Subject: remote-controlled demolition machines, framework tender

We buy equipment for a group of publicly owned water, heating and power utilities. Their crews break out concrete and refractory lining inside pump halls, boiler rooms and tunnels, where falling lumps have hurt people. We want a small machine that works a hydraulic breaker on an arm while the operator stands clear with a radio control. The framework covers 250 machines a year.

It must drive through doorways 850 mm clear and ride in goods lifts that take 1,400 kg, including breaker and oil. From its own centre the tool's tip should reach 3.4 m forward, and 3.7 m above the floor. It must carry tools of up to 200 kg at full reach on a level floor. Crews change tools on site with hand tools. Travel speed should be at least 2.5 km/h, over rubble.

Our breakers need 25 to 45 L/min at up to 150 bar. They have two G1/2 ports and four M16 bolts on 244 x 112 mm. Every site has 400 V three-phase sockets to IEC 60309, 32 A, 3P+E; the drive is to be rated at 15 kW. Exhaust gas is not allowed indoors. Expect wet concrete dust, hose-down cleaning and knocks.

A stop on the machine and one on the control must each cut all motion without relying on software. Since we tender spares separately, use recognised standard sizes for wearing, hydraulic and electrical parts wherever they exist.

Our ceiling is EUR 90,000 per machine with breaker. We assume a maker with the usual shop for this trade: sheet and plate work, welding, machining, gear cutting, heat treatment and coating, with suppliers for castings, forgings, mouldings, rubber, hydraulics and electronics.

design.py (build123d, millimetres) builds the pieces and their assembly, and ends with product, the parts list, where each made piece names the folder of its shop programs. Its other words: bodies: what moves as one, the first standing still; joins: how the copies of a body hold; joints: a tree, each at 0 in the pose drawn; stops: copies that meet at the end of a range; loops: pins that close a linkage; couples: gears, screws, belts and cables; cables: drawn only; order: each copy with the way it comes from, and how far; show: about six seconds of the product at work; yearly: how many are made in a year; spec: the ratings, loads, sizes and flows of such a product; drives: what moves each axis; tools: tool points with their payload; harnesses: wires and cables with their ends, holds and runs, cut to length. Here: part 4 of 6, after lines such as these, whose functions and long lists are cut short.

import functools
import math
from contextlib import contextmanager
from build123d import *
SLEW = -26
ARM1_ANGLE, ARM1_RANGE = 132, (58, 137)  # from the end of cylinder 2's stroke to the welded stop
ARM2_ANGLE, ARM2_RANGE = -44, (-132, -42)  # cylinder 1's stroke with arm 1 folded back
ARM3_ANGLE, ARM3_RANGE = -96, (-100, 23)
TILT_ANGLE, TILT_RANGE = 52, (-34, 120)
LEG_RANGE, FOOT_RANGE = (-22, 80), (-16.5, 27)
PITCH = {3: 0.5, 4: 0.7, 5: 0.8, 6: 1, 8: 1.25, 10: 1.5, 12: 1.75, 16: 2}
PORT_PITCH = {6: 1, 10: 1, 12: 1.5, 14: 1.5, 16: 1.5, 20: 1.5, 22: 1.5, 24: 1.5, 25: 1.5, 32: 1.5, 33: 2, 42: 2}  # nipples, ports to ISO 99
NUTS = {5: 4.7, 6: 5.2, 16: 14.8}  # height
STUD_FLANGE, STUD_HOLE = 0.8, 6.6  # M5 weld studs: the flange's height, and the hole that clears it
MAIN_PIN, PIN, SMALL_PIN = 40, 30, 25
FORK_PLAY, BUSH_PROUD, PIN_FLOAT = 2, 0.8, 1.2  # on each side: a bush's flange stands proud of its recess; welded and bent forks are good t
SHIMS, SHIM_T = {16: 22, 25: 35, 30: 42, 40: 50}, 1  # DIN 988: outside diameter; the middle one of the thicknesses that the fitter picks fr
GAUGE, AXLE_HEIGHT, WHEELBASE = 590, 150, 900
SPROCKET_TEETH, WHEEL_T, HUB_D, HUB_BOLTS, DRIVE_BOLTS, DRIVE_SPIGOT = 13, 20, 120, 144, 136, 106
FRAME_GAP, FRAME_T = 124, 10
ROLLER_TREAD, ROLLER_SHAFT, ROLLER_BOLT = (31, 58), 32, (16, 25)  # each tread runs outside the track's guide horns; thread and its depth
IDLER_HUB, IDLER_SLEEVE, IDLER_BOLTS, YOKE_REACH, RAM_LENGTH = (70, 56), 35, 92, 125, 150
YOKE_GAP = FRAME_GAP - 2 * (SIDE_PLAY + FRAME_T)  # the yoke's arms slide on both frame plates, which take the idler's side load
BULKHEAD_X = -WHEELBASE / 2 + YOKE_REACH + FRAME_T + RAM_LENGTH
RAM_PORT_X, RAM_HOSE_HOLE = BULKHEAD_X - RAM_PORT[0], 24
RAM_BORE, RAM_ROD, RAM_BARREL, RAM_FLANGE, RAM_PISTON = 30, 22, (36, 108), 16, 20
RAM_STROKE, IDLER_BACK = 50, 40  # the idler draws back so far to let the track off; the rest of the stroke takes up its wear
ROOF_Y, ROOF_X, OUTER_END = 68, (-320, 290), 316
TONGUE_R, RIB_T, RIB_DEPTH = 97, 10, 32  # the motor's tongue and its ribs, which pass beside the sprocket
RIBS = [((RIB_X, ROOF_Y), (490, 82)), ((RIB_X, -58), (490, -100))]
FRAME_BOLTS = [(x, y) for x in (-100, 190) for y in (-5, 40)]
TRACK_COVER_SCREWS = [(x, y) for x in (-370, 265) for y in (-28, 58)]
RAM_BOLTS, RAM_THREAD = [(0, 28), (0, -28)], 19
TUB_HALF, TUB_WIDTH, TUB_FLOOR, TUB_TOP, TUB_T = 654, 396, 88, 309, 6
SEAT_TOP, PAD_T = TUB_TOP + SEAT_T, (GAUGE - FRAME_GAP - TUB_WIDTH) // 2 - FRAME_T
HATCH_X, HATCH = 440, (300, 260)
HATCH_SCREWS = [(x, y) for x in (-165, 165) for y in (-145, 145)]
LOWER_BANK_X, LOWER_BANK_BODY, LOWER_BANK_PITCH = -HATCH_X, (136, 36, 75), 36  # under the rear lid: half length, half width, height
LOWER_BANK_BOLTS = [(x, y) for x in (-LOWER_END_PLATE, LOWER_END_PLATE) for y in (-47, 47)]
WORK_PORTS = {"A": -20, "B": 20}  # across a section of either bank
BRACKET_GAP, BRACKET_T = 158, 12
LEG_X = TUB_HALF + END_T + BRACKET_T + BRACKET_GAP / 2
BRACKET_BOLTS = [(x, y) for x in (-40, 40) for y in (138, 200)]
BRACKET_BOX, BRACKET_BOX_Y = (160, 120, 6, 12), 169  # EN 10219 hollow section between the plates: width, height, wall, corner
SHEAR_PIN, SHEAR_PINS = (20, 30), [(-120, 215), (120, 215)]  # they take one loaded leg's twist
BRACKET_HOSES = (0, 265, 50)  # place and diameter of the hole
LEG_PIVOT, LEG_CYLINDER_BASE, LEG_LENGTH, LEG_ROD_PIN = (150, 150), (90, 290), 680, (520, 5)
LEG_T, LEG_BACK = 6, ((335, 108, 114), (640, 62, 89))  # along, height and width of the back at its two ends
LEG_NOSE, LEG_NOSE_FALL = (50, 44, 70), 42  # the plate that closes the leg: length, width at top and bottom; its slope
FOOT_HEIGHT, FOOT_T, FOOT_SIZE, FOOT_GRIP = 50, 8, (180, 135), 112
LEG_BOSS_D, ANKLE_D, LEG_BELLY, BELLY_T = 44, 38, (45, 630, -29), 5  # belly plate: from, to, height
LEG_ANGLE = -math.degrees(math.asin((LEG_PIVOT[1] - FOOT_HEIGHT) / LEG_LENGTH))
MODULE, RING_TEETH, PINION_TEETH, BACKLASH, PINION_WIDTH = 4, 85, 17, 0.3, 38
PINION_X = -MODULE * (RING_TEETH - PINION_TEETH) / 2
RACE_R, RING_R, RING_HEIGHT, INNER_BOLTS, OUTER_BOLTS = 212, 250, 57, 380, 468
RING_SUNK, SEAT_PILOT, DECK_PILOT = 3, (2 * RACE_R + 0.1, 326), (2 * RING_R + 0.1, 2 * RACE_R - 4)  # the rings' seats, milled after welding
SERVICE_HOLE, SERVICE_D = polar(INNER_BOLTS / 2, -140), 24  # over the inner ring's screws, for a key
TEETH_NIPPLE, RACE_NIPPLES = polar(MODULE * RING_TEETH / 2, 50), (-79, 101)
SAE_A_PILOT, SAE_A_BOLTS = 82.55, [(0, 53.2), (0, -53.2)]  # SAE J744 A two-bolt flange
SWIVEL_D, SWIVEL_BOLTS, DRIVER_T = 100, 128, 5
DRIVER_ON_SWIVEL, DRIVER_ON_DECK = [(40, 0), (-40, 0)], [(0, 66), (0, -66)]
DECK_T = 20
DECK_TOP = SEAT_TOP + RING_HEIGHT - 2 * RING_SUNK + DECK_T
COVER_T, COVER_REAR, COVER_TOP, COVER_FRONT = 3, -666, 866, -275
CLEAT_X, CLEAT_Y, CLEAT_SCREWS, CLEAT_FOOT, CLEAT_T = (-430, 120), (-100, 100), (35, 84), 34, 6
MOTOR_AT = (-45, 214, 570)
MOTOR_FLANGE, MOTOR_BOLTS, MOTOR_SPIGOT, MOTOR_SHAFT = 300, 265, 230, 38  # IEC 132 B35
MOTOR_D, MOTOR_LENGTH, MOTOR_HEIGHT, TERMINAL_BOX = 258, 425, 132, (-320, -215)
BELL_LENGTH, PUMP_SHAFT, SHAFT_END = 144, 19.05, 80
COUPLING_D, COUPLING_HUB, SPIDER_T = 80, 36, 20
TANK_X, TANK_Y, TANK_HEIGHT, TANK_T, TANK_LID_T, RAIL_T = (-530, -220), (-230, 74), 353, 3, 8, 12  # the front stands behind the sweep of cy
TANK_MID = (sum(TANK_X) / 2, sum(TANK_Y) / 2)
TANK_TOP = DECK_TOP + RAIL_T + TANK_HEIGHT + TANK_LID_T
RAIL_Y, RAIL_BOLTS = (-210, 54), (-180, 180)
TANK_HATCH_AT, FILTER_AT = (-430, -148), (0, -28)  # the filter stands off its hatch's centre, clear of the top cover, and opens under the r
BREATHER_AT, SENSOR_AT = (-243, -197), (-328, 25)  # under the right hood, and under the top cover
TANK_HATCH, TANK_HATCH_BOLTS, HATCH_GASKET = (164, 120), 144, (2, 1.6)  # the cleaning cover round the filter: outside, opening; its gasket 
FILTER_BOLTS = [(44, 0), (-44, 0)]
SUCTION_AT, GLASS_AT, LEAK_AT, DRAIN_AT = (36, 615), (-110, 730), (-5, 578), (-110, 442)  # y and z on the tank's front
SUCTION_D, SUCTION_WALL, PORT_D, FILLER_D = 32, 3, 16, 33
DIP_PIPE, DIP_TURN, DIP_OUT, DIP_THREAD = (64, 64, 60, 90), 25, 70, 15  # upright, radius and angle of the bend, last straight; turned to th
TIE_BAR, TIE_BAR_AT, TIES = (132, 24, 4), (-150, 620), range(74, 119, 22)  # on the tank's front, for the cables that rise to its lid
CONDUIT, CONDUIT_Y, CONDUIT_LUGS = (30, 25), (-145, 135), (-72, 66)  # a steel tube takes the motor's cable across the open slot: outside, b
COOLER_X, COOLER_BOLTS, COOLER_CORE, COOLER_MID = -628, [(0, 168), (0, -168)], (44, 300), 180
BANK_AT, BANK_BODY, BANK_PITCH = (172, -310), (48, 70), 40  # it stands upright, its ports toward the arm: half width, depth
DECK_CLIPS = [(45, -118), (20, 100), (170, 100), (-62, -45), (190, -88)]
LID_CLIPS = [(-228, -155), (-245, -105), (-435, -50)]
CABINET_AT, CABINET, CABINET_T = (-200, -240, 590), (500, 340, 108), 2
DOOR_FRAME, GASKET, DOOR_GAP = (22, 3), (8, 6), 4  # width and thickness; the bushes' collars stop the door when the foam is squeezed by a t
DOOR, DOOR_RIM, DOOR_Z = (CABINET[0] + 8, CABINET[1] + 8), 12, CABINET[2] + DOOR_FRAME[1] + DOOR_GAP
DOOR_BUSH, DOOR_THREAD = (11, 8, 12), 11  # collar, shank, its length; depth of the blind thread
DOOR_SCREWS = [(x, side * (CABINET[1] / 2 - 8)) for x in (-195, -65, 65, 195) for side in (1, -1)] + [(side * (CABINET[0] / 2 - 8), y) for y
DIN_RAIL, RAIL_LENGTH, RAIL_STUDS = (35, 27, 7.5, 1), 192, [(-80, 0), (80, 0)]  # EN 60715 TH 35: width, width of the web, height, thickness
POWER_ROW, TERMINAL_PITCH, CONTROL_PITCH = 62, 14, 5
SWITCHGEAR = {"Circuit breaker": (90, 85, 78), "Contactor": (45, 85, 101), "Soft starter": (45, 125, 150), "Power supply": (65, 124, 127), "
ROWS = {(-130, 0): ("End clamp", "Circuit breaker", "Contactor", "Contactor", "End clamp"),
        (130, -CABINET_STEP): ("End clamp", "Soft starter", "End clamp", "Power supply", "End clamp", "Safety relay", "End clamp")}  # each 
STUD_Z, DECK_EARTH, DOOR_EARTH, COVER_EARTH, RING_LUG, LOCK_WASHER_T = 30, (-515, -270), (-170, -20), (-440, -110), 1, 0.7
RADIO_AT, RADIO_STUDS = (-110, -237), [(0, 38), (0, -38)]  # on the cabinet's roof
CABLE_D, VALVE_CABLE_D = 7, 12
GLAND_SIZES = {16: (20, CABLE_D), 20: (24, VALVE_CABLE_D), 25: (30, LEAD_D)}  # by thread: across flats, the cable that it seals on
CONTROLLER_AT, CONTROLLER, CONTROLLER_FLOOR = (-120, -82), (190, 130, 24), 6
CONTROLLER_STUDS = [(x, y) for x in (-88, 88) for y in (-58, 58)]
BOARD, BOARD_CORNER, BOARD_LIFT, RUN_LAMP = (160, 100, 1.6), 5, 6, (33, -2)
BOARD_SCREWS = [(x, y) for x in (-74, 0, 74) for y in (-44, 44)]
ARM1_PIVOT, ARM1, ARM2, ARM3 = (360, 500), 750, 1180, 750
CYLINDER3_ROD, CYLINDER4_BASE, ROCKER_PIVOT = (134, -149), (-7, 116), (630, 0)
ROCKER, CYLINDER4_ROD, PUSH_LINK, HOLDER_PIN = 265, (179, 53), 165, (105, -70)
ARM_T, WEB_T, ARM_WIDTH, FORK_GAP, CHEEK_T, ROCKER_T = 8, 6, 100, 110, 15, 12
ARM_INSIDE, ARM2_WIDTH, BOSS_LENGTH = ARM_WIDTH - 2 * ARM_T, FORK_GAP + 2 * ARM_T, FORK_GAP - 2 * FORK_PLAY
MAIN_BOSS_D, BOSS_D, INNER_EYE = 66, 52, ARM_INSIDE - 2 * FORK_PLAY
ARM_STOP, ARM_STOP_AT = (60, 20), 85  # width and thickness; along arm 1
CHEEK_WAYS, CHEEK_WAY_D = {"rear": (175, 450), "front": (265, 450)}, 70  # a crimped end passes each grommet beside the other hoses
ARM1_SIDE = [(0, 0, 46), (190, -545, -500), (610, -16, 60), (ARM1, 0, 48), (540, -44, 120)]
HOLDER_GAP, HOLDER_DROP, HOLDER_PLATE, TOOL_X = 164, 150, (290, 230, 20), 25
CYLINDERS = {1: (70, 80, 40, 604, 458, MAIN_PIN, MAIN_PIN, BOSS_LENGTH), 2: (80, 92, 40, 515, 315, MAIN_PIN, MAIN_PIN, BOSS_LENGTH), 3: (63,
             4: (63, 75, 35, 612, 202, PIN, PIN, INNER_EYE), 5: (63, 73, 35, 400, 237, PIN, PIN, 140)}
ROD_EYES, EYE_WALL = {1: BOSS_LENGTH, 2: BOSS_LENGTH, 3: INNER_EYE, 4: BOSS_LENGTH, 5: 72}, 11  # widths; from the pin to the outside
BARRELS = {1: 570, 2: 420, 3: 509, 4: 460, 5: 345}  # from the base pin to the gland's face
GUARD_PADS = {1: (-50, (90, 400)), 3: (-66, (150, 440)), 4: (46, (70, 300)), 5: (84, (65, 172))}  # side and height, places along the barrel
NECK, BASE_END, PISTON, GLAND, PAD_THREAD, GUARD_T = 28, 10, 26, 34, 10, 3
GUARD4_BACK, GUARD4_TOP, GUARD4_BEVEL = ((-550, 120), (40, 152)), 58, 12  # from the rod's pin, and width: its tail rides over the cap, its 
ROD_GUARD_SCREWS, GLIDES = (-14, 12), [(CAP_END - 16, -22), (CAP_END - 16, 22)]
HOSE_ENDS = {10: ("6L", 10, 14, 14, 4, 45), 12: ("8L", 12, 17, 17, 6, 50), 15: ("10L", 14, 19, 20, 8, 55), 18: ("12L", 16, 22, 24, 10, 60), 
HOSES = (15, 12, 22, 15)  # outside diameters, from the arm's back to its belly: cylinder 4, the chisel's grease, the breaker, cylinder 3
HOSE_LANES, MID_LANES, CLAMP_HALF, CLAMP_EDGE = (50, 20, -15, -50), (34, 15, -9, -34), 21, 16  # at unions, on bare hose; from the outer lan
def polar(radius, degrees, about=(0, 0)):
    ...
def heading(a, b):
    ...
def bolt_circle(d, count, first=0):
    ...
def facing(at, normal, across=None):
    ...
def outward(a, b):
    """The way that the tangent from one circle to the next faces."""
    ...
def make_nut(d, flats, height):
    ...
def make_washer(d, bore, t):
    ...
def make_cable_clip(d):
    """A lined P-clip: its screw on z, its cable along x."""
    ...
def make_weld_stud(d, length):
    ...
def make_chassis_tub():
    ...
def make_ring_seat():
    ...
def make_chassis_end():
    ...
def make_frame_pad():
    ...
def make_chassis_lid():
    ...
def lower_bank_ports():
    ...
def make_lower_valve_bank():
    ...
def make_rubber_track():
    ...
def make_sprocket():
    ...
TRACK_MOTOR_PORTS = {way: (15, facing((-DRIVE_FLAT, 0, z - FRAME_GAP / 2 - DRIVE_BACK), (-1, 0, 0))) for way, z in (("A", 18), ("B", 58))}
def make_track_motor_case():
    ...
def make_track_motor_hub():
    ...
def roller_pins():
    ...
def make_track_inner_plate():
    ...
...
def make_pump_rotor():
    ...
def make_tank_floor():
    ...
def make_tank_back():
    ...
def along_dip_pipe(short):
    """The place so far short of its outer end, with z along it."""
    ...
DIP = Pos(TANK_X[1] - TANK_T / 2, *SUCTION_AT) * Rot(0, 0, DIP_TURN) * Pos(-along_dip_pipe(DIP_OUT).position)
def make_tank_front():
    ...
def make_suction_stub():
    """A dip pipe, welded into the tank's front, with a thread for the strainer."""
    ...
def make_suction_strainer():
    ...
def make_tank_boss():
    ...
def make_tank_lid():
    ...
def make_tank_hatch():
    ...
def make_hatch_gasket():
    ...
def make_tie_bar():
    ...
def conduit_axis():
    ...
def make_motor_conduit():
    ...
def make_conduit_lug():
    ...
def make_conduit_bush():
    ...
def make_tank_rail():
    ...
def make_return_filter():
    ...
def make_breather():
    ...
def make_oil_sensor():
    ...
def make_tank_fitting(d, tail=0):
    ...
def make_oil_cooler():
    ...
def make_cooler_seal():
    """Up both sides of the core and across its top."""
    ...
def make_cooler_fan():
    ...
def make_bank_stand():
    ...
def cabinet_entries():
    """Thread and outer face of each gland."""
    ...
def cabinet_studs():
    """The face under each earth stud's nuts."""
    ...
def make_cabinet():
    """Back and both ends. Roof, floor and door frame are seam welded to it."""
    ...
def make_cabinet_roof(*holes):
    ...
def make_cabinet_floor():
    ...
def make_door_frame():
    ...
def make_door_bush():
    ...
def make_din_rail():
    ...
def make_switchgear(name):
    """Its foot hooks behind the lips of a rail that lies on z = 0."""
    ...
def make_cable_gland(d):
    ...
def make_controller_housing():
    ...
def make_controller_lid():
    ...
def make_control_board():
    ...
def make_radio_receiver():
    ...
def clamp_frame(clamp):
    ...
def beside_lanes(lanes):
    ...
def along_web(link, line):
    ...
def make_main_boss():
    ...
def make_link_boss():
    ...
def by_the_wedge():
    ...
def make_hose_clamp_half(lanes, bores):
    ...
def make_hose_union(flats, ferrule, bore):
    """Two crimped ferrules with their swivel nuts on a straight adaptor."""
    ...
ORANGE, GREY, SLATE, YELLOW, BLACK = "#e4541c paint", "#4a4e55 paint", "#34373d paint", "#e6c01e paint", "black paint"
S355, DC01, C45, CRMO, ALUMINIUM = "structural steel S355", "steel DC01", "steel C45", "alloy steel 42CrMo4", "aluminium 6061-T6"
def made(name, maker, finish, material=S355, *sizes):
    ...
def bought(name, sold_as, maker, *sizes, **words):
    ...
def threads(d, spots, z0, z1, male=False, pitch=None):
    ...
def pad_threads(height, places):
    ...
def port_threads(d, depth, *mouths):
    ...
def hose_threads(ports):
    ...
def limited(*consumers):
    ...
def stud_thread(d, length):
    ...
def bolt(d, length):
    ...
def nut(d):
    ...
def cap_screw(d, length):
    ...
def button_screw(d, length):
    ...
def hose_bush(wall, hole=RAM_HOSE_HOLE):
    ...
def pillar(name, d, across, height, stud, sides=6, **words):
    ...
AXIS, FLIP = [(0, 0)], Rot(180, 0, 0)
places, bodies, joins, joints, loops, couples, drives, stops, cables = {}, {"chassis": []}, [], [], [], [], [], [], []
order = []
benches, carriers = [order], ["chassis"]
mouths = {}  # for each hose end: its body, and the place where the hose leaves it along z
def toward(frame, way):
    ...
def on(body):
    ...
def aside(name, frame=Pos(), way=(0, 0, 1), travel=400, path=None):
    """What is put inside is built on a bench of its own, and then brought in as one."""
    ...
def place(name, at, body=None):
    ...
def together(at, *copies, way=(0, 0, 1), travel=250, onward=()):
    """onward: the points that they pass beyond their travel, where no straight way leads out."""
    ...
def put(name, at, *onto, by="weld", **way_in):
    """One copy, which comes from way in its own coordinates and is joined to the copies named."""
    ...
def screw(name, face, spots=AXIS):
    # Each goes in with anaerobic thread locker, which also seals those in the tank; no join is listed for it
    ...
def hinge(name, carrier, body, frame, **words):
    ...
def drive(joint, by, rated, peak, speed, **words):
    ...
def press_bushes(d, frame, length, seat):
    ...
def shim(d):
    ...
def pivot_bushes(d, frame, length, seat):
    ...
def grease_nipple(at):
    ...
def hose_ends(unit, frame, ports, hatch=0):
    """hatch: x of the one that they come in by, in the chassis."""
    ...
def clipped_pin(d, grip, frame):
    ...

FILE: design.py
def cylinder(k, name, carrier, base, far_body, eye, guard_piece=None):
    """A cylinder from its base pin to its rod's pin, with its guard. Gives its frame, its length and its two moving parts."""
    bore, _, shaft, closed, stroke, base_pin, rod_pin, width = CYLINDERS[k]
    back, tip = facing((-base_pin / 2 - EYE_WALL, 0, 0), (-1, 0, 0)), facing((closed + rod_pin / 2 + EYE_WALL, 0, 0), (1, 0, 0))
    x, y, _ = point(base.inverse() * eye)
    frame, length = base * Rot(0, 0, heading((0, 0), (x, y))), math.hypot(x, y)
    kind, sold_as = "Leg cylinder" if k == 5 else f"Cylinder {k}", f"hydraulic cylinder {bore}/{shaft} x {stroke}, double-acting, with load-holding valve, 250 bar"
    out, seal = frame * Pos(length - closed, 0), {"material": "TPU", "finish": "blue plastic"}
    parts = together(frame,
                     place(bought(f"{kind} barrel", sold_as, make_cylinder_barrel, k, material="steel", finish=GREY, threads=pad_threads(*GUARD_PADS.get(k, (0, ()))) + port_threads(6, 9, back) + hose_threads(cylinder_ports(k))), frame, f"{name} barrel"),
                     place(bought(f"{kind} rod", sold_as, make_cylinder_rod, k, material="steel, hard chromed", finish="chrome",
                                  threads=pad_threads(GUARD4_TOP - GUARD_T, [closed + x for x in ROD_GUARD_SCREWS if k == 4]) + port_threads(6, 9, tip)), out, f"{name} rod"),
                     place(bought(f"{kind} rod seal", sold_as, make_rod_seal, k, **seal), frame * Pos(BARRELS[k] - 16.5, 0) * Rot(0, 90, 0), f"{name} barrel"),
                     place(bought(f"{kind} piston seal", sold_as, make_piston_seal, k, **seal), out * Pos(NECK + BASE_END + PISTON / 2, 0) * Rot(0, 90, 0), f"{name} rod"))
    for part, copy, d, at, wide, nipple in (("barrel", parts[0], base_pin, frame, width, frame * back), ("rod", parts[1], rod_pin, out * Pos(closed, 0), ROD_EYES[k], out * tip)):
        with on(f"{name} {part}"):
            press_bushes(d, at, wide, copy)
            grease_nipple(nipple)
    if guard_piece:
        height, pads = GUARD_PADS[k]
        over = frame if height > 0 else frame * FLIP
        with on(f"{name} barrel"):
            put(guard_piece, over, way=(0, 1, 0))
            screw(button_screw(8, 12), over * facing((0, abs(height) + GUARD_T, 0), (0, 1, 0), (1, 0, 0)), [(x, 0) for x in pads])
    hinge(f"{name} swing", carrier, f"{name} barrel", frame)
    joints.append({"name": f"{name} stroke", "type": "slide", "on": f"{name} barrel", "moves": f"{name} rod", "at": point(frame, BARRELS[k] - GLAND / 2, 0), "axis": toward(frame, (1, 0, 0)),
                   "range": [closed - length, closed + stroke - length]})
    loops.append({"between": [f"{name} rod", far_body], "at": point(eye), "axis": toward(frame, (0, 0, 1))})
    return frame, length, parts[:2]


def from_pose(limits, pose):
    return [limit - pose for limit in limits]


UNDER = Rot(0, 0, -SLEW)
SIDE = Location(Plane.XZ)
DECK = Pos(0, 0, DECK_TOP)
LINK1 = SIDE * Pos(*ARM1_PIVOT) * Rot(0, 0, ARM1_ANGLE)
LINK2 = LINK1 * Pos(ARM1, 0) * Rot(0, 0, ARM2_ANGLE)
LINK3 = LINK2 * Pos(ARM2, 0) * Rot(0, 0, ARM3_ANGLE)
HOLDER = LINK3 * Pos(ARM3, 0) * Rot(0, 0, TILT_ANGLE)
WEDGE = HOLDER * by_the_wedge() * Rot(-90, 0, 0)
BREAKER = HOLDER * Pos(TOOL_X, -HOLDER_DROP - HOLDER_PLATE[2]) * Rot(-90, 0, 0)


def tilt_linkage():
    pin = point(LINK3.inverse() * HOLDER, *HOLDER_PIN)[:2]
    span = math.dist(ROCKER_PIVOT, pin)
    angle = heading(ROCKER_PIVOT, pin) + math.degrees(math.acos((ROCKER ** 2 + span ** 2 - PUSH_LINK ** 2) / (2 * ROCKER * span)))
    knee = polar(ROCKER, angle, ROCKER_PIVOT)
    return LINK3 * Pos(*ROCKER_PIVOT) * Rot(0, 0, angle), LINK3 * Pos(*knee) * Rot(0, 0, heading(knee, pin))


ROCKERS, PUSHER = tilt_linkage()
hinge("slew", "chassis", "deck", DECK)
hinge("arm 1", "deck", "arm 1", LINK1, range=from_pose(ARM1_RANGE, ARM1_ANGLE), after={"arm 2": 0})  # the cylinders hold the other joint meanwhile
hinge("arm 2", "arm 1", "arm 2", LINK2, range=from_pose(ARM2_RANGE, ARM2_ANGLE), after={"arm 1": 0})
hinge("arm 3", "arm 2", "arm 3", LINK3, range=from_pose(ARM3_RANGE, ARM3_ANGLE))
hinge("tool tilt", "arm 3", "tool", HOLDER, range=from_pose(TILT_RANGE, TILT_ANGLE))
hinge("rocker", "arm 3", "rockers", ROCKERS)
hinge("push link", "rockers", "push link", PUSHER)
loops.append({"between": ["push link", "tool"], "at": point(HOLDER, *HOLDER_PIN), "axis": [0, -1, 0]})


def hose(d, *stations):
    """stations: body, frame, place and direction in that frame."""
    cables.append({"d": d, "finish": "black rubber", "through": [[body, point(frame, *at), toward(frame, Vector(way).normalized())] for body, frame, at, way in stations]})


def via(body, frame, *stations):
    return [(body, frame, at, way) for at, way in stations]


LOWER_BANK = UNDER * Pos(LOWER_BANK_X, 0, TUB_FLOOR + TUB_T)


def build_chassis():
    tub = put(made("Chassis tub", make_chassis_tub, SLATE), UNDER)
    for side in (1, -1):
        for x, _ in FRAME_BOLTS[::2]:
            put(made("Frame pad", make_frame_pad, SLATE), UNDER * facing((x, side * TUB_WIDTH / 2, AXLE_HEIGHT), (0, side, 0), (-side, 0, 0)), tub)
    seat = put(made("Ring seat", make_ring_seat, SLATE), UNDER * Pos(0, 0, TUB_TOP), tub)
    for end in (1, -1):
        put(made("Chassis end", make_chassis_end, SLATE), UNDER * facing((end * TUB_HALF, 0, 0), (end, 0, 0), (0, end, 0)), tub, seat)
    for side in (1, -1):
        put(hose_bush(TUB_T), UNDER * facing((RAM_PORT_X, side * (TUB_WIDTH / 2 - TUB_T), AXLE_HEIGHT), (0, side, 0)), tub, by="snap")
    tension = "end plate with a reducing valve 70 bar, and a check valve and a relief valve 150 bar for each track's tension"
    put(bought("Lower valve bank", f"six-section load-sensing proportional valve bank with flow compensators and CAN node, 24 V, 250 bar; each {limited('track')}; {tension}", make_lower_valve_bank,
               material="steel", finish="zinc steel", grams=11000, threads=hose_threads(lower_bank_ports())), LOWER_BANK)
    screw(cap_screw(6, 16), LOWER_BANK * Pos(0, 0, 10), LOWER_BANK_BOLTS)
    hose_ends("lower bank", LOWER_BANK, lower_bank_ports(), -HATCH_X)
    top, swivel, deck = Pos(0, 0, SEAT_TOP), "three-way hydraulic swivel, 250 bar, with a slip ring of four ways at 10 A", DECK_TOP - SEAT_TOP
    together(top, place(bought("Swivel housing", swivel, make_swivel_housing, material="steel", finish="zinc steel", threads=hose_threads(HOUSING_PORTS)), UNDER * top),
             place(bought("Swivel spindle", swivel, make_swivel_spindle, material="steel", finish="steel", threads=threads(8, DRIVER_ON_SWIVEL, deck, deck - 18) + hose_threads(SPINDLE_PORTS)), top, "deck"))
    screw(cap_screw(8, 25), UNDER * top * Pos(0, 0, 10), bolt_circle(SWIVEL_BOLTS, 4, 45))
    hose_ends("swivel housing", UNDER * top, HOUSING_PORTS, -HATCH_X)


def close_chassis():
    for x in (-HATCH_X, HATCH_X):
        put(made("Chassis lid", make_chassis_lid, GREY, DC01), UNDER * Pos(x, 0, SEAT_TOP))
        screw(button_screw(8, 16), UNDER * Pos(x, 0, SEAT_TOP + COVER_T), HATCH_SCREWS)


def build_track(name, side):
    """side: 1 on the right, where the frame's z points outward."""
    frame = UNDER * Pos(0, -side * GAUGE / 2, AXLE_HEIGHT) * SIDE
    out, half = Rot(90 - 90 * side, 0, 0), FRAME_GAP / 2
    layer = lambda z, t: frame * Pos(0, 0, z if side > 0 else -z - t)
    outside = lambda spots: [(x, side * y) for x, y in spots]
    front, rear = frame * Pos(WHEELBASE / 2, 0), frame * Pos(-WHEELBASE / 2, 0)
    with aside(f"{name} frame", frame, (0, 0, side)):
        inner = put(made("Track inner plate", make_track_inner_plate, SLATE), layer(-half - FRAME_T, FRAME_T))
        roof = put(made("Track roof", make_track_roof, SLATE), frame * Pos(0, ROOF_Y) * Rot(-90, 0, 0), inner)
        wall = frame * facing((BULKHEAD_X, 0, 0), (1, 0, 0), (0, 0, -1))
        bulkhead = put(made("Track bulkhead", make_track_bulkhead, SLATE), wall, inner, roof)
        ribs = [put(made("Drive rib", make_drive_rib, SLATE), frame * Pos(*line[0], -side * half) * Rot(0, 0, heading(*line)) * Pos(0, RIB_T * (side > 0)) * Rot(90 * side, 0, 0), inner, way=(0, 1, 0)) for line in RIBS]
        put(made("Track outer plate", make_track_outer_plate, SLATE), layer(half, FRAME_T), roof, bulkhead, *ribs, way=(0, 0, side))
        sold_as, at, yoke = f"hydraulic track tensioner {RAM_BORE} x {RAM_STROKE}, single-acting, 250 bar", wall * FLIP * Rot(0, 0, 90 * side), f"{name} yoke"
        ram = together(at, place(bought("Tension ram", sold_as, make_tension_ram, material="steel", finish=BLACK, threads=threads(8, RAM_BOLTS, 0, RAM_THREAD) + hose_threads(ram_ports())), at),
                       place(bought("Tension rod", sold_as, make_tension_rod, material="steel, hard chromed", finish="chrome", threads=threads(10, AXIS, RAM_LENGTH, RAM_LENGTH - 20)), at, yoke), travel=400)
        screw(bolt(8, 25), wall * Pos(0, 0, FRAME_T) * Rot(0, 0, 90), RAM_BOLTS)
        hose_ends(name, at, ram_ports())
        put(hose_bush(FRAME_T), frame * out * FLIP * Pos(RAM_PORT_X, 0, half), inner, by="snap")
        with on(yoke), aside(yoke, frame, (-1, 0, 0)):
            across = rear * facing((YOKE_REACH, 0, 0), (1, 0, 0), (0, 0, -1))
            bridge = put(made("Yoke bridge", make_yoke_bridge, SLATE), across)
            for z in (YOKE_GAP / 2, -YOKE_GAP / 2 - FRAME_T):
                put(made("Yoke arm", make_yoke_arm, SLATE), rear * Pos(0, 0, z), bridge, way=(-1, 0, 0))
        with on(yoke):
            screw(bolt(10, 25), across * FLIP)
        with on(f"{name} idler"), aside(f"{name} idler", frame, (-1, 0, 0)):
            sold_as = "sealed wheel hub with two taper roller bearings, greased for life, bore 25"
            together(rear, place(bought("Idler hub", sold_as, make_idler_hub, material="steel", finish=BLACK, threads=threads(8, bolt_circle(IDLER_BOLTS, 6, 30), -WHEEL_T / 2, -WHEEL_T / 2 - 12)), rear),
                     place(bought("Idler sleeve", sold_as, make_idler_sleeve, material="hardened steel", finish="steel"), rear, yoke))
            disc = put(made("Idler disc", make_idler_disc, BLACK), rear * Pos(0, 0, -WHEEL_T / 2))
            screw(bolt(8, 30), rear * Pos(0, 0, WHEEL_T / 2), bolt_circle(IDLER_BOLTS, 6, 30))
        with on(yoke):
            clipped_pin(SMALL_PIN, FRAME_GAP + 2 * FRAME_T, rear)
        sold_as, (size, depth) = "twin-tread track roller 90, oil-filled, with face seals", ROLLER_BOLT
        shell = bought("Track roller", sold_as, make_track_roller, material="hardened steel", finish=BLACK)
        shaft = bought("Roller shaft", sold_as, make_roller_shaft, material="hardened steel", finish="steel", threads=threads(size, AXIS, half, half - depth) + threads(size, AXIS, SHIM_T - half, SHIM_T + depth - half))
        for k, spot in enumerate(roller_pins(), 1):
            axle, roller = frame * Pos(*spot), f"{name} roller {k}"
            together(axle, place(shell, axle, roller), place(shaft, axle), way=(0, -1, 0))
            put(shim(size), axle * Pos(0, 0, -half), way=(0, -1, 0))
            for end in (axle, axle * FLIP):
                screw(bolt(size, 30), end * Pos(0, 0, half + FRAME_T))
            hinge(roller, "chassis", roller, axle)
        sold_as = "orbital wheel motor 400 cm3 with parking brake and face seal"
        motor = together(front * out, place(bought("Track motor case", sold_as, make_track_motor_case, material="cast iron", finish=BLACK, threads=threads(10, bolt_circle(DRIVE_BOLTS, 6), -half, 20 - half) + hose_threads(TRACK_MOTOR_PORTS)), front * out),
                         place(bought("Track motor hub", sold_as, make_track_motor_hub, material="cast iron", finish=BLACK, threads=threads(10, bolt_circle(HUB_BOLTS, 6), -WHEEL_T / 2, -WHEEL_T / 2 - 16)), front * out, f"{name} sprocket"))
        screw(bolt(10, 25), front * out * FLIP * Pos(0, 0, half + FRAME_T), bolt_circle(DRIVE_BOLTS, 6))
        with on(f"{name} sprocket"):
            sprocket = put(made("Sprocket", make_sprocket, BLACK, "wear steel 450 HB"), front * Pos(0, 0, -WHEEL_T / 2), way=(0, 0, side))
            screw(bolt(10, 35), front * out * Pos(0, 0, WHEEL_T / 2), bolt_circle(HUB_BOLTS, 6))
    screw(bolt(16, 30), frame * out * Pos(0, 0, -half), outside(FRAME_BOLTS))
    put(made("Track cover", make_track_cover, GREY, DC01), layer(half + FRAME_T, COVER_T), way=(0, 0, side))
    screw(button_screw(6, 12), frame * out * Pos(0, 0, half + FRAME_T + COVER_T), outside(TRACK_COVER_SCREWS))
    belt = place(bought("Rubber track", "rubber track belt 180 x 60 x 43, steel cords", make_rubber_track, material="rubber", finish="black rubber", grams=24000), frame)
    order.append({"put": [belt], "in_place": "threaded"})  # worked over the wheels with the idler drawn back
    hinge(name, "chassis", f"{name} sprocket", front * FLIP)
    # Oil pushes the yoke out until the track is taut
    joints.append({"name": f"{name} tension", "type": "slide", "on": "chassis", "moves": yoke, "at": point(at, 0, 0, RAM_BARREL[1] - 10), "axis": toward(frame, (1, 0, 0)), "range": [0, IDLER_BACK], "holds_by": "load"})
    stops.append({"joint": f"{name} tension", "at": IDLER_BACK, "between": list(ram[::-1])})
    hinge(f"{name} idler", yoke, f"{name} idler", rear * FLIP)
    couples.append({"follows": f"{name} idler", "drive": name, "between": [disc, sprocket], "belt": belt})
    drive(name, motor, 500, 880, 385)  # the peak: 400 cm3 at 160 bar, less 14% for friction
    hose_ends(name, front * out, TRACK_MOTOR_PORTS, HATCH_X)


def build_leg(name, frame):
    leg = frame * Pos(*LEG_PIVOT) * Rot(0, 0, LEG_ANGLE)
    ankle, eye, base = leg * Pos(LEG_LENGTH, 0) * Rot(0, 0, -LEG_ANGLE), leg * Pos(*LEG_ROD_PIN), frame * Pos(*LEG_CYLINDER_BASE)
    hinge(name, "chassis", name, leg, range=from_pose(LEG_RANGE, LEG_ANGLE))
    hinge(f"{name} foot", name, f"{name} foot", ankle, range=list(FOOT_RANGE), after={name: 20}, holds_by="load")  # the ground sets it
    with aside(name, frame, (1, 0, 0)), on(name):
        shell = put(made("Leg", make_leg, GREY), leg)
        put(made("Leg belly", make_leg_belly, GREY), leg * Pos(0, LEG_BELLY[2]) * Rot(-90, 0, 0), shell, way=(-1, 0, -1))
        hub = put(made("Leg hub", make_leg_hub, GREY), leg, shell)
        put(made("Ankle tube", make_ankle_tube, GREY), ankle, shell)
        put(made("Leg nose", make_leg_nose, GREY), leg * Pos(*polar(LEG_T - 1, heading(*LEG_BACK) - 90, LEG_BACK[1])) * Rot(0, 0, -LEG_NOSE_FALL) * Rot(-90, 0, 0), shell)
        for end in (eye, eye * FLIP):
            put(made("Leg boss", make_leg_boss, GREY), end * Pos(0, 0, (FOOT_GRIP + ROD_EYES[5]) / 4 + FORK_PLAY / 2), shell)
        pivot_bushes(PIN, leg, BRACKET_GAP - 2 * FORK_PLAY, hub)
        with on(f"{name} foot"):
            with aside(f"{name} foot", frame, (0, -1, 0)):
                sole = put(made("Foot sole", make_foot_sole, SLATE), ankle * Pos(0, -FOOT_HEIGHT))
                for z in (FOOT_GRIP / 2 - FRAME_T, -FOOT_GRIP / 2):
                    put(made("Foot lug", make_foot_lug, SLATE), ankle * Pos(0, 0, z), sole, way=(0, 1, 0))
            clipped_pin(SMALL_PIN, FOOT_GRIP, ankle)
        with aside(f"{name} cylinder", way=(base.position - eye.position).normalized(), travel=600):
            barrel, _, ram = cylinder(5, f"{name} cylinder", "chassis", base, name, eye, made("Leg guard", make_leg_guard, GREY, DC01))
        clipped_pin(PIN, FOOT_GRIP, eye)
    for pin in (leg, base):
        clipped_pin(PIN, BRACKET_GAP + 2 * BRACKET_T, pin)
    drive(name, ram, 5550, 6950, 25)  # pushing, at 200 and at 250 bar, on the shortest lever
    return barrel


def bracket_frame(end):
    return UNDER * facing((end * LEG_X, 0, 0), (end, 0, 0), (0, end, 0))


def build_outriggers(end, names):
    frame, half = bracket_frame(end), BRACKET_GAP / 2
    for spot in SHEAR_PINS:
        put(bought("Spring pin", "heavy slotted spring pin 20 x 30", make_spring_pin, material="spring steel", finish="blackened steel"), frame * Pos(*spot, -half - 1 - SHEAR_PIN[1] / 2), f"Chassis end-{1 + (end < 0)}", by="press", travel=40)
    with aside(f"{names[0].split()[0]} outriggers", frame):
        inner = put(made("Bracket back", make_bracket_back, GREY), frame * Pos(0, 0, -half - BRACKET_T))
        for spot in BRACKET_BOLTS:
            put(made("Bracket tube", make_bracket_tube, GREY), frame * Pos(*spot), inner)
        box = put(made("Bracket box", make_bracket_box, GREY), frame * Pos(0, BRACKET_BOX_Y, -half), inner)
        put(made("Bracket plate", make_bracket_plate, GREY), frame * Pos(0, 0, half), box)
        put(hose_bush(BRACKET_T, BRACKET_HOSES[2]), frame * Pos(*BRACKET_HOSES[:2], -half - BRACKET_T), inner, by="snap", travel=20)
        for name, side in zip(names, (1, -1)):
            barrel = build_leg(name, frame * Rot(0, 90 - 90 * side, 0))
            for way, line in zip(WORK_PORTS, (1, -1)):
                mouths[f"{name} {way}"] = f"{name} cylinder barrel", barrel * cylinder_port(5, -side * line)
    screw(bolt(16, 200), frame * Pos(0, 0, half + BRACKET_T), BRACKET_BOLTS)

def build_slew():
    seat, sold_as = Pos(0, 0, SEAT_TOP - RING_SUNK), f"four-point ball slewing ring 500 x 57, sealed, {RING_TEETH} internal teeth of module {MODULE}"
    ring, _ = together(seat, place(bought("Slew inner ring", sold_as, make_slew_inner_ring, material="steel", finish="steel"), UNDER * seat, "chassis"),
                       place(bought("Slew outer ring", sold_as, make_slew_outer_ring, material="steel", finish=BLACK, threads=threads(12, bolt_circle(OUTER_BOLTS, 16), RING_HEIGHT, RING_HEIGHT - 26) + port_threads(6, 10, *race_nipples())), seat))
    for at in race_nipples():
        grease_nipple(seat * at)
    with on("chassis"):
        screw(cap_screw(12, 50), UNDER * seat * Pos(0, 0, RING_HEIGHT - 21), bolt_circle(INNER_BOLTS, 16, 11.25))
    with aside("deck"):
        deck = put(made("Deck", make_deck, SLATE), DECK * Pos(0, 0, -DECK_T))
        cheeks = [put(made("Deck cheek", make_deck_cheek, ORANGE), SIDE * Pos(0, 0, z), deck, way=(0, 1, 0)) for z in (FORK_GAP / 2, -FORK_GAP / 2 - CHEEK_T)]
        face = SIDE * Pos(*ARM1_PIVOT) * Rot(0, 0, ARM1_RANGE[1] + outward(ARM1_SIDE[-1], ARM1_SIDE[0])) * facing((ARM1_SIDE[0][2], -ARM_STOP_AT, 0), (1, 0, 0), (0, 1, 0))
        stops.append({"joint": "arm 1", "at": ARM1_RANGE[1] - ARM1_ANGLE, "between": ["Arm 1 side-1", put(made("Arm stop", make_arm_stop, ORANGE), face, *cheeks, way=(0, 0, -1))]})
        put(made("Bank stand", make_bank_stand, SLATE, DC01), BANK, deck)
        for cheek, side in zip(cheeks, (1, -1)):
            for x, z in CHEEK_WAYS.values():
                put(hose_bush(CHEEK_T, CHEEK_WAY_D), SIDE * facing((x, z, side * FORK_GAP / 2), (0, 0, side)), cheek, by="snap", travel=30)
        grease_nipple(DECK * Pos(*TEETH_NIPPLE))
        for spot, turn in zip(DECK_CLIPS, (180, 0, 0, 90, 180)):
            cable_clip(CABLE_D, DECK * Pos(*spot) * Rot(0, 0, turn))
        put(bought("Service plug", f"screw plug M{SERVICE_D} x 1.5 with collar", make_tank_fitting, SERVICE_D, material="steel", finish="zinc steel", threads=stud_thread(SERVICE_D, RAIL_T)), DECK * Pos(*SERVICE_HOLE))
        for at in CLEATS:
            put(made("Cover cleat", make_cover_cleat, "zinc steel", DC01), at)
            screw(bolt(8, 20), at * Pos(CLEAT_FOOT, 0, CLEAT_T))
    screw(bolt(12, 40), DECK, bolt_circle(OUTER_BOLTS, 16))
    put(made("Swivel driver", make_swivel_driver, "zinc steel"), DECK)
    screw(cap_screw(8, 20), DECK * Pos(0, 0, DRIVER_T), DRIVER_ON_SWIVEL + DRIVER_ON_DECK)
    hose_ends("swivel spindle", Pos(0, 0, SEAT_TOP), SPINDLE_PORTS)
    at, ratio, sold_as = DECK * Pos(PINION_X, 0), RING_TEETH / PINION_TEETH, "orbital motor 200 cm3 with spring-applied brake, SAE A"
    phase = at * Rot(0, 0, -SLEW + (1 - ratio) * (180 + SLEW))
    with aside("slew drive"), on("slew pinion"):
        end = PINION_TOP - PINION_WIDTH
        motor = together(at, place(bought("Slew motor case", sold_as, make_slew_motor_case, material="cast iron", finish=BLACK, threads=hose_threads(SLEW_MOTOR_PORTS)), at, "deck"),
                         place(bought("Slew motor shaft", sold_as, make_slew_motor_shaft, material="steel", finish="steel", threads=threads(8, AXIS, end + 0.5, end + 20.5)), phase))
        pinion = put(made("Slew pinion", make_slew_pinion, "steel", CRMO), phase * Pos(0, 0, end), way=(0, 0, -1))
        put(bought("End washer", "shaft end washer 8.4 x 44 x 4", make_washer, 44, 8.4, 4, material="steel", finish="zinc steel"), at * Pos(0, 0, end) * FLIP)
        screw(bolt(8, 20), at * Pos(0, 0, end - 4) * FLIP)
    screw(cap_screw(12, 35), at * Pos(0, 0, 15), SAE_A_BOLTS)
    hose_ends("slew motor", at, SLEW_MOTOR_PORTS)
    hinge("slew pinion", "deck", "slew pinion", at)
    couples.append({"follows": "slew pinion", "drive": "slew", "ratio": -ratio, "between": [pinion, ring]})
    drive("slew", motor, 2000, 2250, 36)  # the peak: 200 cm3 at 165 bar through 5:1, less 14% for friction


BANK = DECK * Pos(*BANK_AT)
LID = Pos(0, 0, TANK_TOP)
HATCH_TOP = LID * Pos(*TANK_HATCH_AT, HATCH_GASKET[1] + TANK_LID_T)
FILTER = HATCH_TOP * Pos(*FILTER_AT)
TANK_FRONT = facing((TANK_X[1], 0, 0), (1, 0, 0), (0, 1, 0))
COOLER = DECK * Pos(COOLER_X, 0)


def coupling_hub(name, at, bore, *key):
    tapped = [{"male": False, "d": 8, "pitch": PITCH[8], "from": [0, -COUPLING_D / 2, -COUPLING_HUB / 2], "to": [0, -bore / 2, -COUPLING_HUB / 2]}]
    put(bought(name, f"hub of a jaw coupling size 38, bore {bore} with keyway", make_coupling_hub, bore, *key, material="aluminium", finish="aluminium", threads=tapped), at)
    put(bought("Set screw M8x16", "ISO4026 M8x16", make_set_screw, 8, 16), at * facing((0, -bore / 2 - 16, -COUPLING_HUB / 2), (0, -1, 0)))


def build_power_pack():
    mount = MOTOR_AT[2] - MOTOR_HEIGHT - DECK_TOP
    screw(pillar("Vibration mount", 10, 50, mount, 18, 0, finish="black rubber", grams=180), DECK, motor_mounts())
    with aside("motor and pump"):
        sold_as = "IEC induction motor 132 B35, 15 kW, 2900 rpm, 400 V"
        together(MOTOR, place(bought("Motor housing", sold_as, make_motor_housing, material="aluminium", finish="grey paint", grams=56000), MOTOR),
                 place(bought("Motor cowl", sold_as, make_motor_cowl, material="steel", finish=BLACK, grams=1400), MOTOR),
                 place(bought("Motor rotor", sold_as, make_motor_rotor, material="steel", finish="steel", grams=22000), MOTOR, "pump drive"))
        with on("pump drive"):
            coupling_hub("Motor hub", MOTOR * Pos(0, 0, SHAFT_END), MOTOR_SHAFT, 10, 22.3)
            put(bought("Coupling spider", "spider of a jaw coupling size 38, 92 Shore A", make_coupling_spider, material="TPU", finish="yellow plastic"), MOTOR * Pos(0, 0, SHAFT_END))
        put(bought("Bell housing", "bell housing 300 to SAE A", make_bell_housing, material="aluminium", finish="aluminium",
                   threads=threads(12, bolt_circle(MOTOR_BOLTS, 4, 45), 0, 18) + threads(10, SAE_A_BOLTS, BELL_LENGTH, BELL_LENGTH - 18)), MOTOR)
        screw(bolt(12, 30), MOTOR * Pos(0, 0, -14) * FLIP, bolt_circle(MOTOR_BOLTS, 4, 45))
        at, sold_as = MOTOR * Pos(0, 0, BELL_LENGTH), "load-sensing axial piston pump 18 cm3, 250 bar, SAE A"
        with aside("pump", MOTOR), on("pump drive"):
            together(at, place(bought("Pump case", sold_as, make_pump_case, material="cast iron", finish=BLACK, threads=[port_threads(d, PORT_DEPTH, port)[0] for d, port in PUMP_PORTS.items()]), at, "deck"),
                     place(bought("Pump rotor", sold_as, make_pump_rotor, material="steel", finish="steel"), at * Rot(0, 0, 45)))
            coupling_hub("Pump hub", MOTOR * Pos(0, 0, SHAFT_END + SPIDER_T) * Rot(0, 0, 45) * Rot(0, 180, 0), PUMP_SHAFT, 4.8, 12)
        screw(bolt(10, 30), at * Pos(0, 0, 15), SAE_A_BOLTS)
    for x, y in motor_mounts():  # slid in under the fins
        order.append({"put": [place(bolt(10, 25), DECK * Pos(x, y, mount + 15))], "path": [[0, 0, 27], [0, math.copysign(42, y - MOTOR_AT[1]), 0], [0, 0, 400]]})
    hinge("pump drive", "deck", "pump drive", MOTOR)
    with aside("tank"):
        floor = put(made("Tank floor", make_tank_floor, BLACK, DC01), DECK * Pos(0, 0, RAIL_T))
        front = put(made("Tank front", make_tank_front, BLACK, DC01), DECK * Pos(0, 0, RAIL_T + TANK_T), floor)
        put(made("Suction stub", make_suction_stub, BLACK), DIP, front, way=toward(along_dip_pipe(0), (0, 0, -1)), travel=DIP_OUT + 20)
        back = put(made("Tank back", make_tank_back, BLACK, DC01), DECK * Pos(0, 0, RAIL_T + TANK_T), floor, front)
        put(made("Tank lid", make_tank_lid, BLACK), LID * Pos(0, 0, -TANK_LID_T), front, back)
        put(made("Tie bar", make_tie_bar, BLACK), Pos(TANK_X[1], *TIE_BAR_AT) * SIDE, front, way=(1, 0, 0))
        for y in RAIL_Y:
            put(made("Tank rail", make_tank_rail, BLACK), DECK * Pos(TANK_MID[0], y), floor, way=(0, 0, -1))
        fittings = (("Sight glass", GLASS_AT, 0, "PA6", "clear"), ("Hose adaptor", LEAK_AT, 14, "steel", "zinc steel"), ("Drain plug", DRAIN_AT, 0, "steel", "zinc steel"))
        for _, spot, *_ in fittings:
            put(made("Tank boss", make_tank_boss, BLACK), TANK_FRONT * Pos(*spot), front)
        x, z = conduit_axis()
        ears = [put(made("Conduit lug", make_conduit_lug, BLACK), Pos(TANK_X[1], y, z) * SIDE, front, way=(1, 0, 0)) for y in CONDUIT_LUGS]
        conduit = put(made("Motor conduit", make_motor_conduit, BLACK), Pos(x, sum(CONDUIT_Y) / 2, z) * SIDE, *ears, travel=300)
        for name, spot, tail, material, finish in fittings:
            put(bought(name, f"{name.lower()} M16 x 1.5 with captive sealing ring", make_tank_fitting, PORT_D, tail, material=material, finish=finish, threads=stud_thread(PORT_D, RAIL_T)), TANK_FRONT * Pos(*spot, RAIL_T))
        for y in CONDUIT_Y:
            put(bought("Conduit bush", "push-in end bush for a 25 mm bore", make_conduit_bush, material="rubber", finish="black rubber"), facing((x, y, z), (0, y, 0)), conduit, by="press", travel=20)
        # The tank is washed out through its hatch, and the strainer goes in that way
        strainer = bought("Suction strainer", "suction strainer 125 micron, 60 L/min, M32 x 1.5", make_suction_strainer, material="steel", finish="zinc steel", threads=port_threads(SUCTION_D, DIP_THREAD + 1, Pos(0, 0, DIP_THREAD - 2)))
        benches[-1].append({"put": [place(strainer, DIP)], "path": [[0, 0, -DIP_THREAD], [TANK_HATCH_AT[0] - DIP.position.X, TANK_HATCH_AT[1] - DIP.position.Y, 0], [0, 0, TANK_HEIGHT + 50]]})
        put(made("Hatch gasket", make_hatch_gasket, "black rubber", "rubber"), LID * Pos(*TANK_HATCH_AT))
        put(made("Tank hatch", make_tank_hatch, BLACK), HATCH_TOP * Pos(0, 0, -TANK_LID_T))
        screw(bolt(6, 16), HATCH_TOP, bolt_circle(TANK_HATCH_BOLTS, 8, 22.5))
        for spot in LID_CLIPS:
            cable_clip(CABLE_D, LID * Pos(*spot))
    screw(bolt(10, 30), DECK * Pos(0, 0, RAIL_T), rail_bolts()[:-1])
    order.append({"put": [place(bolt(10, 30), DECK * Pos(*rail_bolts()[-1], RAIL_T))], "path": [[0, 0, 130], [120, 0, 0], [0, 0, 320]]})  # under the suction stub
    put(bought("Return filter", "tank-top return filter, 60 L/min, 10 micron", make_return_filter, material="aluminium", finish="aluminium", grams=900), FILTER)
    screw(cap_screw(8, 20), FILTER * Pos(0, 0, 10), FILTER_BOLTS)
    put(bought("Breather", "filler breather M33 x 2", make_breather, material="PA6", finish="black plastic", threads=stud_thread(FILLER_D, 10)), LID * Pos(*BREATHER_AT))
    put(bought("Oil sensor", "oil level and temperature sensor M16 x 1.5", make_oil_sensor, material="brass", finish="brass", threads=stud_thread(PORT_D, 10)), LID * Pos(*SENSOR_AT))
    sold_as = "oil cooler 300 x 300 with fan 24 V 80 W"
    core, _ = together(COOLER, place(bought("Oil cooler", sold_as, make_oil_cooler, material="aluminium", finish=BLACK, grams=5500, threads=port_threads(22, PORT_DEPTH, COOLER_OUTLET)), COOLER),
                       place(bought("Cooler fan", sold_as, make_cooler_fan, material="PA6", finish="black plastic", grams=1500), COOLER * facing((COOLER_CORE[0] / 2, 0, COOLER_MID), (1, 0, 0))), travel=450)
    put(bought("Cooler seal", "self-adhesive EPDM foam strip 10 x 18", make_cooler_seal, material="foam", finish="black rubber"), COOLER * facing((-COOLER_CORE[0] / 2, 0, 0), (-1, 0, 0), (0, -1, 0)), core, by="glue")
    screw(bolt(8, 20), COOLER * Pos(0, 0, 5), COOLER_BOLTS)


INSIDE = CABINET_BACK * Pos(0, 0, CABINET_T)
RADIO = Pos(*RADIO_AT, CABINET_AT[2] + CABINET[1] / 2)
CONTROLLER_BASE = INSIDE * Pos(*CONTROLLER_AT)
BOARD_BASE = CONTROLLER_BASE * Pos(0, 0, CONTROLLER_FLOOR + BOARD_LIFT)
glands = {}  # for each cable: its gland, and the face that it stands on
lugs = {}  # for each earth wire: its bolt, and the face under its ring


def panel_nut(d, flats, height, pitch, material="PA6"):
    return bought(f"Lock nut M{d}", f"lock nut M{d} x {pitch}", make_nut, d, flats, height, material=material, finish="black plastic", threads=threads(d, AXIS, 0, height, pitch=pitch))


def cable_gland(name, d, at):
    size = bought("Cable gland" + f" M{d}" * (d != 25), f"cable gland M{d} x 1.5, IP68, with sealing ring", make_cable_gland, d, material="PA6", finish="black plastic", threads=stud_thread(d, 10))
    glands[name] = put(size, at, travel=20), at


def cable_clip(d, at):
    put(bought(f"Cable clip {d}", f"rubber-lined P-clip {d}, M6", make_cable_clip, d, material="steel", finish="zinc steel"), at, travel=30)
    screw(button_screw(6, 10), at * Pos(0, 0, 2))


def lock_washer(at):
    """Its teeth bite through the paint at an earth point."""
    put(bought("Lock washer M6", "serrated lock washer 6.4 x 11", make_washer, 11, 6.4, LOCK_WASHER_T, material="spring steel", finish="zinc steel"), at, travel=30)


def earth_stud(name, at, t=CABINET_T):
    lugs[name] = put(bolt(6, 16 if t == CABINET_T else 20), at * FLIP * Pos(0, 0, t), travel=60), at * Pos(0, 0, LOCK_WASHER_T + NUTS[6])
    lock_washer(at)
    for z in (0, NUTS[6] + RING_LUG):
        put(nut(6), at * Pos(0, 0, LOCK_WASHER_T + z), travel=30)


def weld_studs(face, spots, length, sheet):
    stud = bought(f"Weld stud M5x{length}", f"weld stud ISO 13918 PT M5 x {length}", make_weld_stud, 5, length, material="steel", finish="steel", threads=threads(5, AXIS, STUD_FLANGE, length, True))
    for spot in spots:
        put(stud, face * Pos(*spot), sheet, travel=20)


def stud_nuts(face, spots):
    for spot in spots:
        put(bought("Washer 5", "ISO7089 M5", make_washer, 10, 5.3, 1), face * Pos(*spot), travel=30)
        put(nut(5), face * Pos(*spot, 1), travel=30)


def build_electrics():
    feet = CABINET_AT[2] - CABINET[1] // 2 - DECK_TOP
    lock_washer(DECK * Pos(*DECK_EARTH))
    seat = DECK * Pos(*DECK_EARTH, LOCK_WASHER_T)
    lugs["deck"] = *screw(bolt(6, 16), seat), seat
    screw(pillar("Vibration mount", 8, 30, feet, 16, 0, finish="black rubber", grams=45), DECK, cabinet_mounts())
    with aside("cabinet"):
        box = put(made("Cabinet", make_cabinet, "light grey paint", DC01), CABINET_BACK)
        ends = [put(made(f"Cabinet {name}", maker, "light grey paint", DC01), CABINET_BACK * Pos(0, y) * SIDE, box, way=(0, 0, -math.copysign(1, y)))
                for name, maker, y in (("roof", make_cabinet_roof, CABINET[1] / 2), ("floor", make_cabinet_floor, CABINET_T - CABINET[1] / 2))]
        rails = [INSIDE * Pos(x, POWER_ROW, z) for x, z in ROWS]
        for at in rails:
            weld_studs(at, RAIL_STUDS, 8, box)
        weld_studs(CONTROLLER_BASE, CONTROLLER_STUDS, 35, box)
        weld_studs(RADIO, RADIO_STUDS, 12, ends[0])
        frame = put(made("Door frame", make_door_frame, "light grey paint", DC01), CABINET_BACK * Pos(0, 0, CABINET[2]), box, *ends)
        blind = bought("Door bush", "blind weld bush M5 with a 4 mm collar", make_door_bush, material="steel", finish="light grey paint", threads=threads(5, AXIS, DOOR_GAP, DOOR_GAP - DOOR_THREAD))
        for spot in DOOR_SCREWS:
            put(blind, CABINET_BACK * Pos(*spot, DOOR_Z - DOOR_GAP), frame, travel=30)
        for name, (d, at) in cabinet_entries().items():
            cable_gland(name, d, CABINET_BACK * at)
            put(panel_nut(d, GLAND_SIZES[d][0], 6, PORT_PITCH[d]), CABINET_BACK * at * FLIP * Pos(0, 0, CABINET_T), travel=60, onward=[point(CABINET_BACK, 0, 0, z) for z in (70, 300)])
        for name, at in cabinet_studs().items():
            earth_stud(name, CABINET_BACK * at)
        put(made("Controller housing", make_controller_housing, "aluminium", ALUMINIUM), CONTROLLER_BASE)
        screw(pillar("Standoff", 3, 5.5, BOARD_LIFT, 5), CONTROLLER_BASE * Pos(0, 0, CONTROLLER_FLOOR), BOARD_SCREWS)
        put(made("Control board", make_control_board, "green", "FR4"), BOARD_BASE)
        screw(cap_screw(3, 6), BOARD_BASE * Pos(0, 0, BOARD[2]), BOARD_SCREWS)
        put(made("Controller lid", make_controller_lid, "light grey paint", DC01), CONTROLLER_BASE * Pos(0, 0, CONTROLLER[2]))
        stud_nuts(CONTROLLER_BASE * Pos(0, 0, CONTROLLER[2] + CABINET_T), CONTROLLER_STUDS)
        ratings = {"Circuit breaker": ("circuit breaker, 3 poles, 32 A, with a 2-pole 6 A control breaker on its busbar", 600), "Contactor": ("contactor 3 poles, 32 A AC-3, with mirror contact and 10 A make contact, coil 24 V", 550),
                   "Soft starter": ("soft starter 15 kW 400 V, control 24 V, with overload and phase-order trip contact", 1100), "Power supply": ("power supply 400 V to 24 V 15 A", 1100),
                   "Safety relay": ("safety relay 24 V with two two-channel stop inputs, monitored reset and three safety contacts 8 A", 300), "End clamp": ("snap-on end clamp", 8)}
        for at, row in zip(rails, ROWS.values()):
            rail = put(bought("DIN rail", f"top-hat rail EN 60715, 35 x 7.5 x {RAIL_LENGTH}", make_din_rail, material="steel", finish="zinc steel"), at)
            stud_nuts(at * Pos(0, 0, DIN_RAIL[3]), RAIL_STUDS)
            widths = [SWITCHGEAR[name][0] for name in row]
            for k, name in enumerate(row):
                unit = bought(name, f"{ratings[name][0]}, for a 35 mm rail", make_switchgear, name, material="PA6", finish="grey plastic", grams=ratings[name][1])
                put(unit, at * Pos(sum(widths[:k]) + (widths[k] - sum(widths)) / 2, 0), rail, by="snap")
    for spot in cabinet_mounts():  # in over the door frame's sill
        put(bolt(8, 16), DECK * Pos(*spot, feet + CABINET_T), travel=40)
    put(bought("Radio receiver", "radio receiver 2.4 GHz with CAN and two stop contacts that open on the console's stop or a lost link, 24 V", make_radio_receiver, material="PA6", finish="black plastic", grams=250), RADIO)
    stud_nuts(RADIO * Pos(0, 0, 4), RADIO_STUDS)


def box_arm(name, link, side, webs, bosses, end_bosses):
    """Two side plates with webs between them and bosses through them. The webs are welded to the end bosses too."""
    far = put(made(f"{name} side", side, ORANGE), link * Pos(0, 0, -ARM_WIDTH / 2))
    between = [put(made(f"{name} {part}", maker, ORANGE), along_web(link, line), far, way=(0, -1, 0)) for part, maker, line in webs]
    near = put(f"{name} side", link * Pos(0, 0, ARM_INSIDE / 2), *between)
    fit_bosses(link, bosses, near, far)
    fit_bosses(link, end_bosses, near, far, *between)
    return near, far


def fit_bosses(link, bosses, *onto):
    """bosses: place along the link, pin, and the way that the grease nipple points."""
    kinds = {MAIN_PIN: ("Main boss", make_main_boss, MAIN_BOSS_D), PIN: ("Link boss", make_link_boss, BOSS_D)}
    frames = [(link * Pos(x, 0) * Rot(0, 0, turn), d) for x, d, turn in bosses]
    for (at, d), seat in zip(frames, [put(made(*kinds[d][:2], ORANGE), at, *onto) for at, d in frames]):
        pivot_bushes(d, at, BOSS_LENGTH, seat)
        grease_nipple(at * facing((kinds[d][2] / 2, 0, 0), (1, 0, 0)))


def clamp_middle(link, clamp, face, side):
    return link * clamp_frame(clamp) * Pos(0, 0, side * (face + CLAMP_HALF))


def hose_clamp(middle, side, lanes=(), lengths=(50, 50), turn=0):
    """It grips the unions in the lanes named, or else the bare hoses. turn: 180 where the lanes are counted from the other edge."""
    if lanes:
        half = bought("Hose clamp half", "half of a four-way hose clamp 20, 20, 28, 20", make_hose_clamp_half, HOSE_LANES, [HOSE_ENDS[d][3] for d in HOSES], material="aluminium", finish=SLATE)
    else:
        half = bought("Hose guide half", "half of a four-way ribbed hose clamp 15, 12, 22, 15", make_hose_clamp_half, MID_LANES, HOSES, material="PA6", finish="black plastic")
    out = middle * Rot(0, 0, turn) * Rot(0, 90 - 90 * side, 0)
    lower = put(half, out)
    for k in lanes:
        size, _, *sizes, _ = HOSE_ENDS[HOSES[k]]
        union = bought(f"Hose union {size}", f"hose union {size}, ISO 8434-1, with two crimped ends", make_hose_union, *sizes, material="steel", finish="zinc steel")
        put(union, middle * Pos(*polar(HOSE_LANES[k], 90 + turn)) * Rot(0, 90, 0), lower, by="clamp", way=(-side, 0, 0))
    put(half, out * Rot(0, 180, 0), way=(0, 0, -1))
    for y, length in zip(beside_lanes(HOSE_LANES if lanes else MID_LANES), lengths):
        screw(cap_screw(6, length), out * Pos(0, y, CLAMP_HALF))
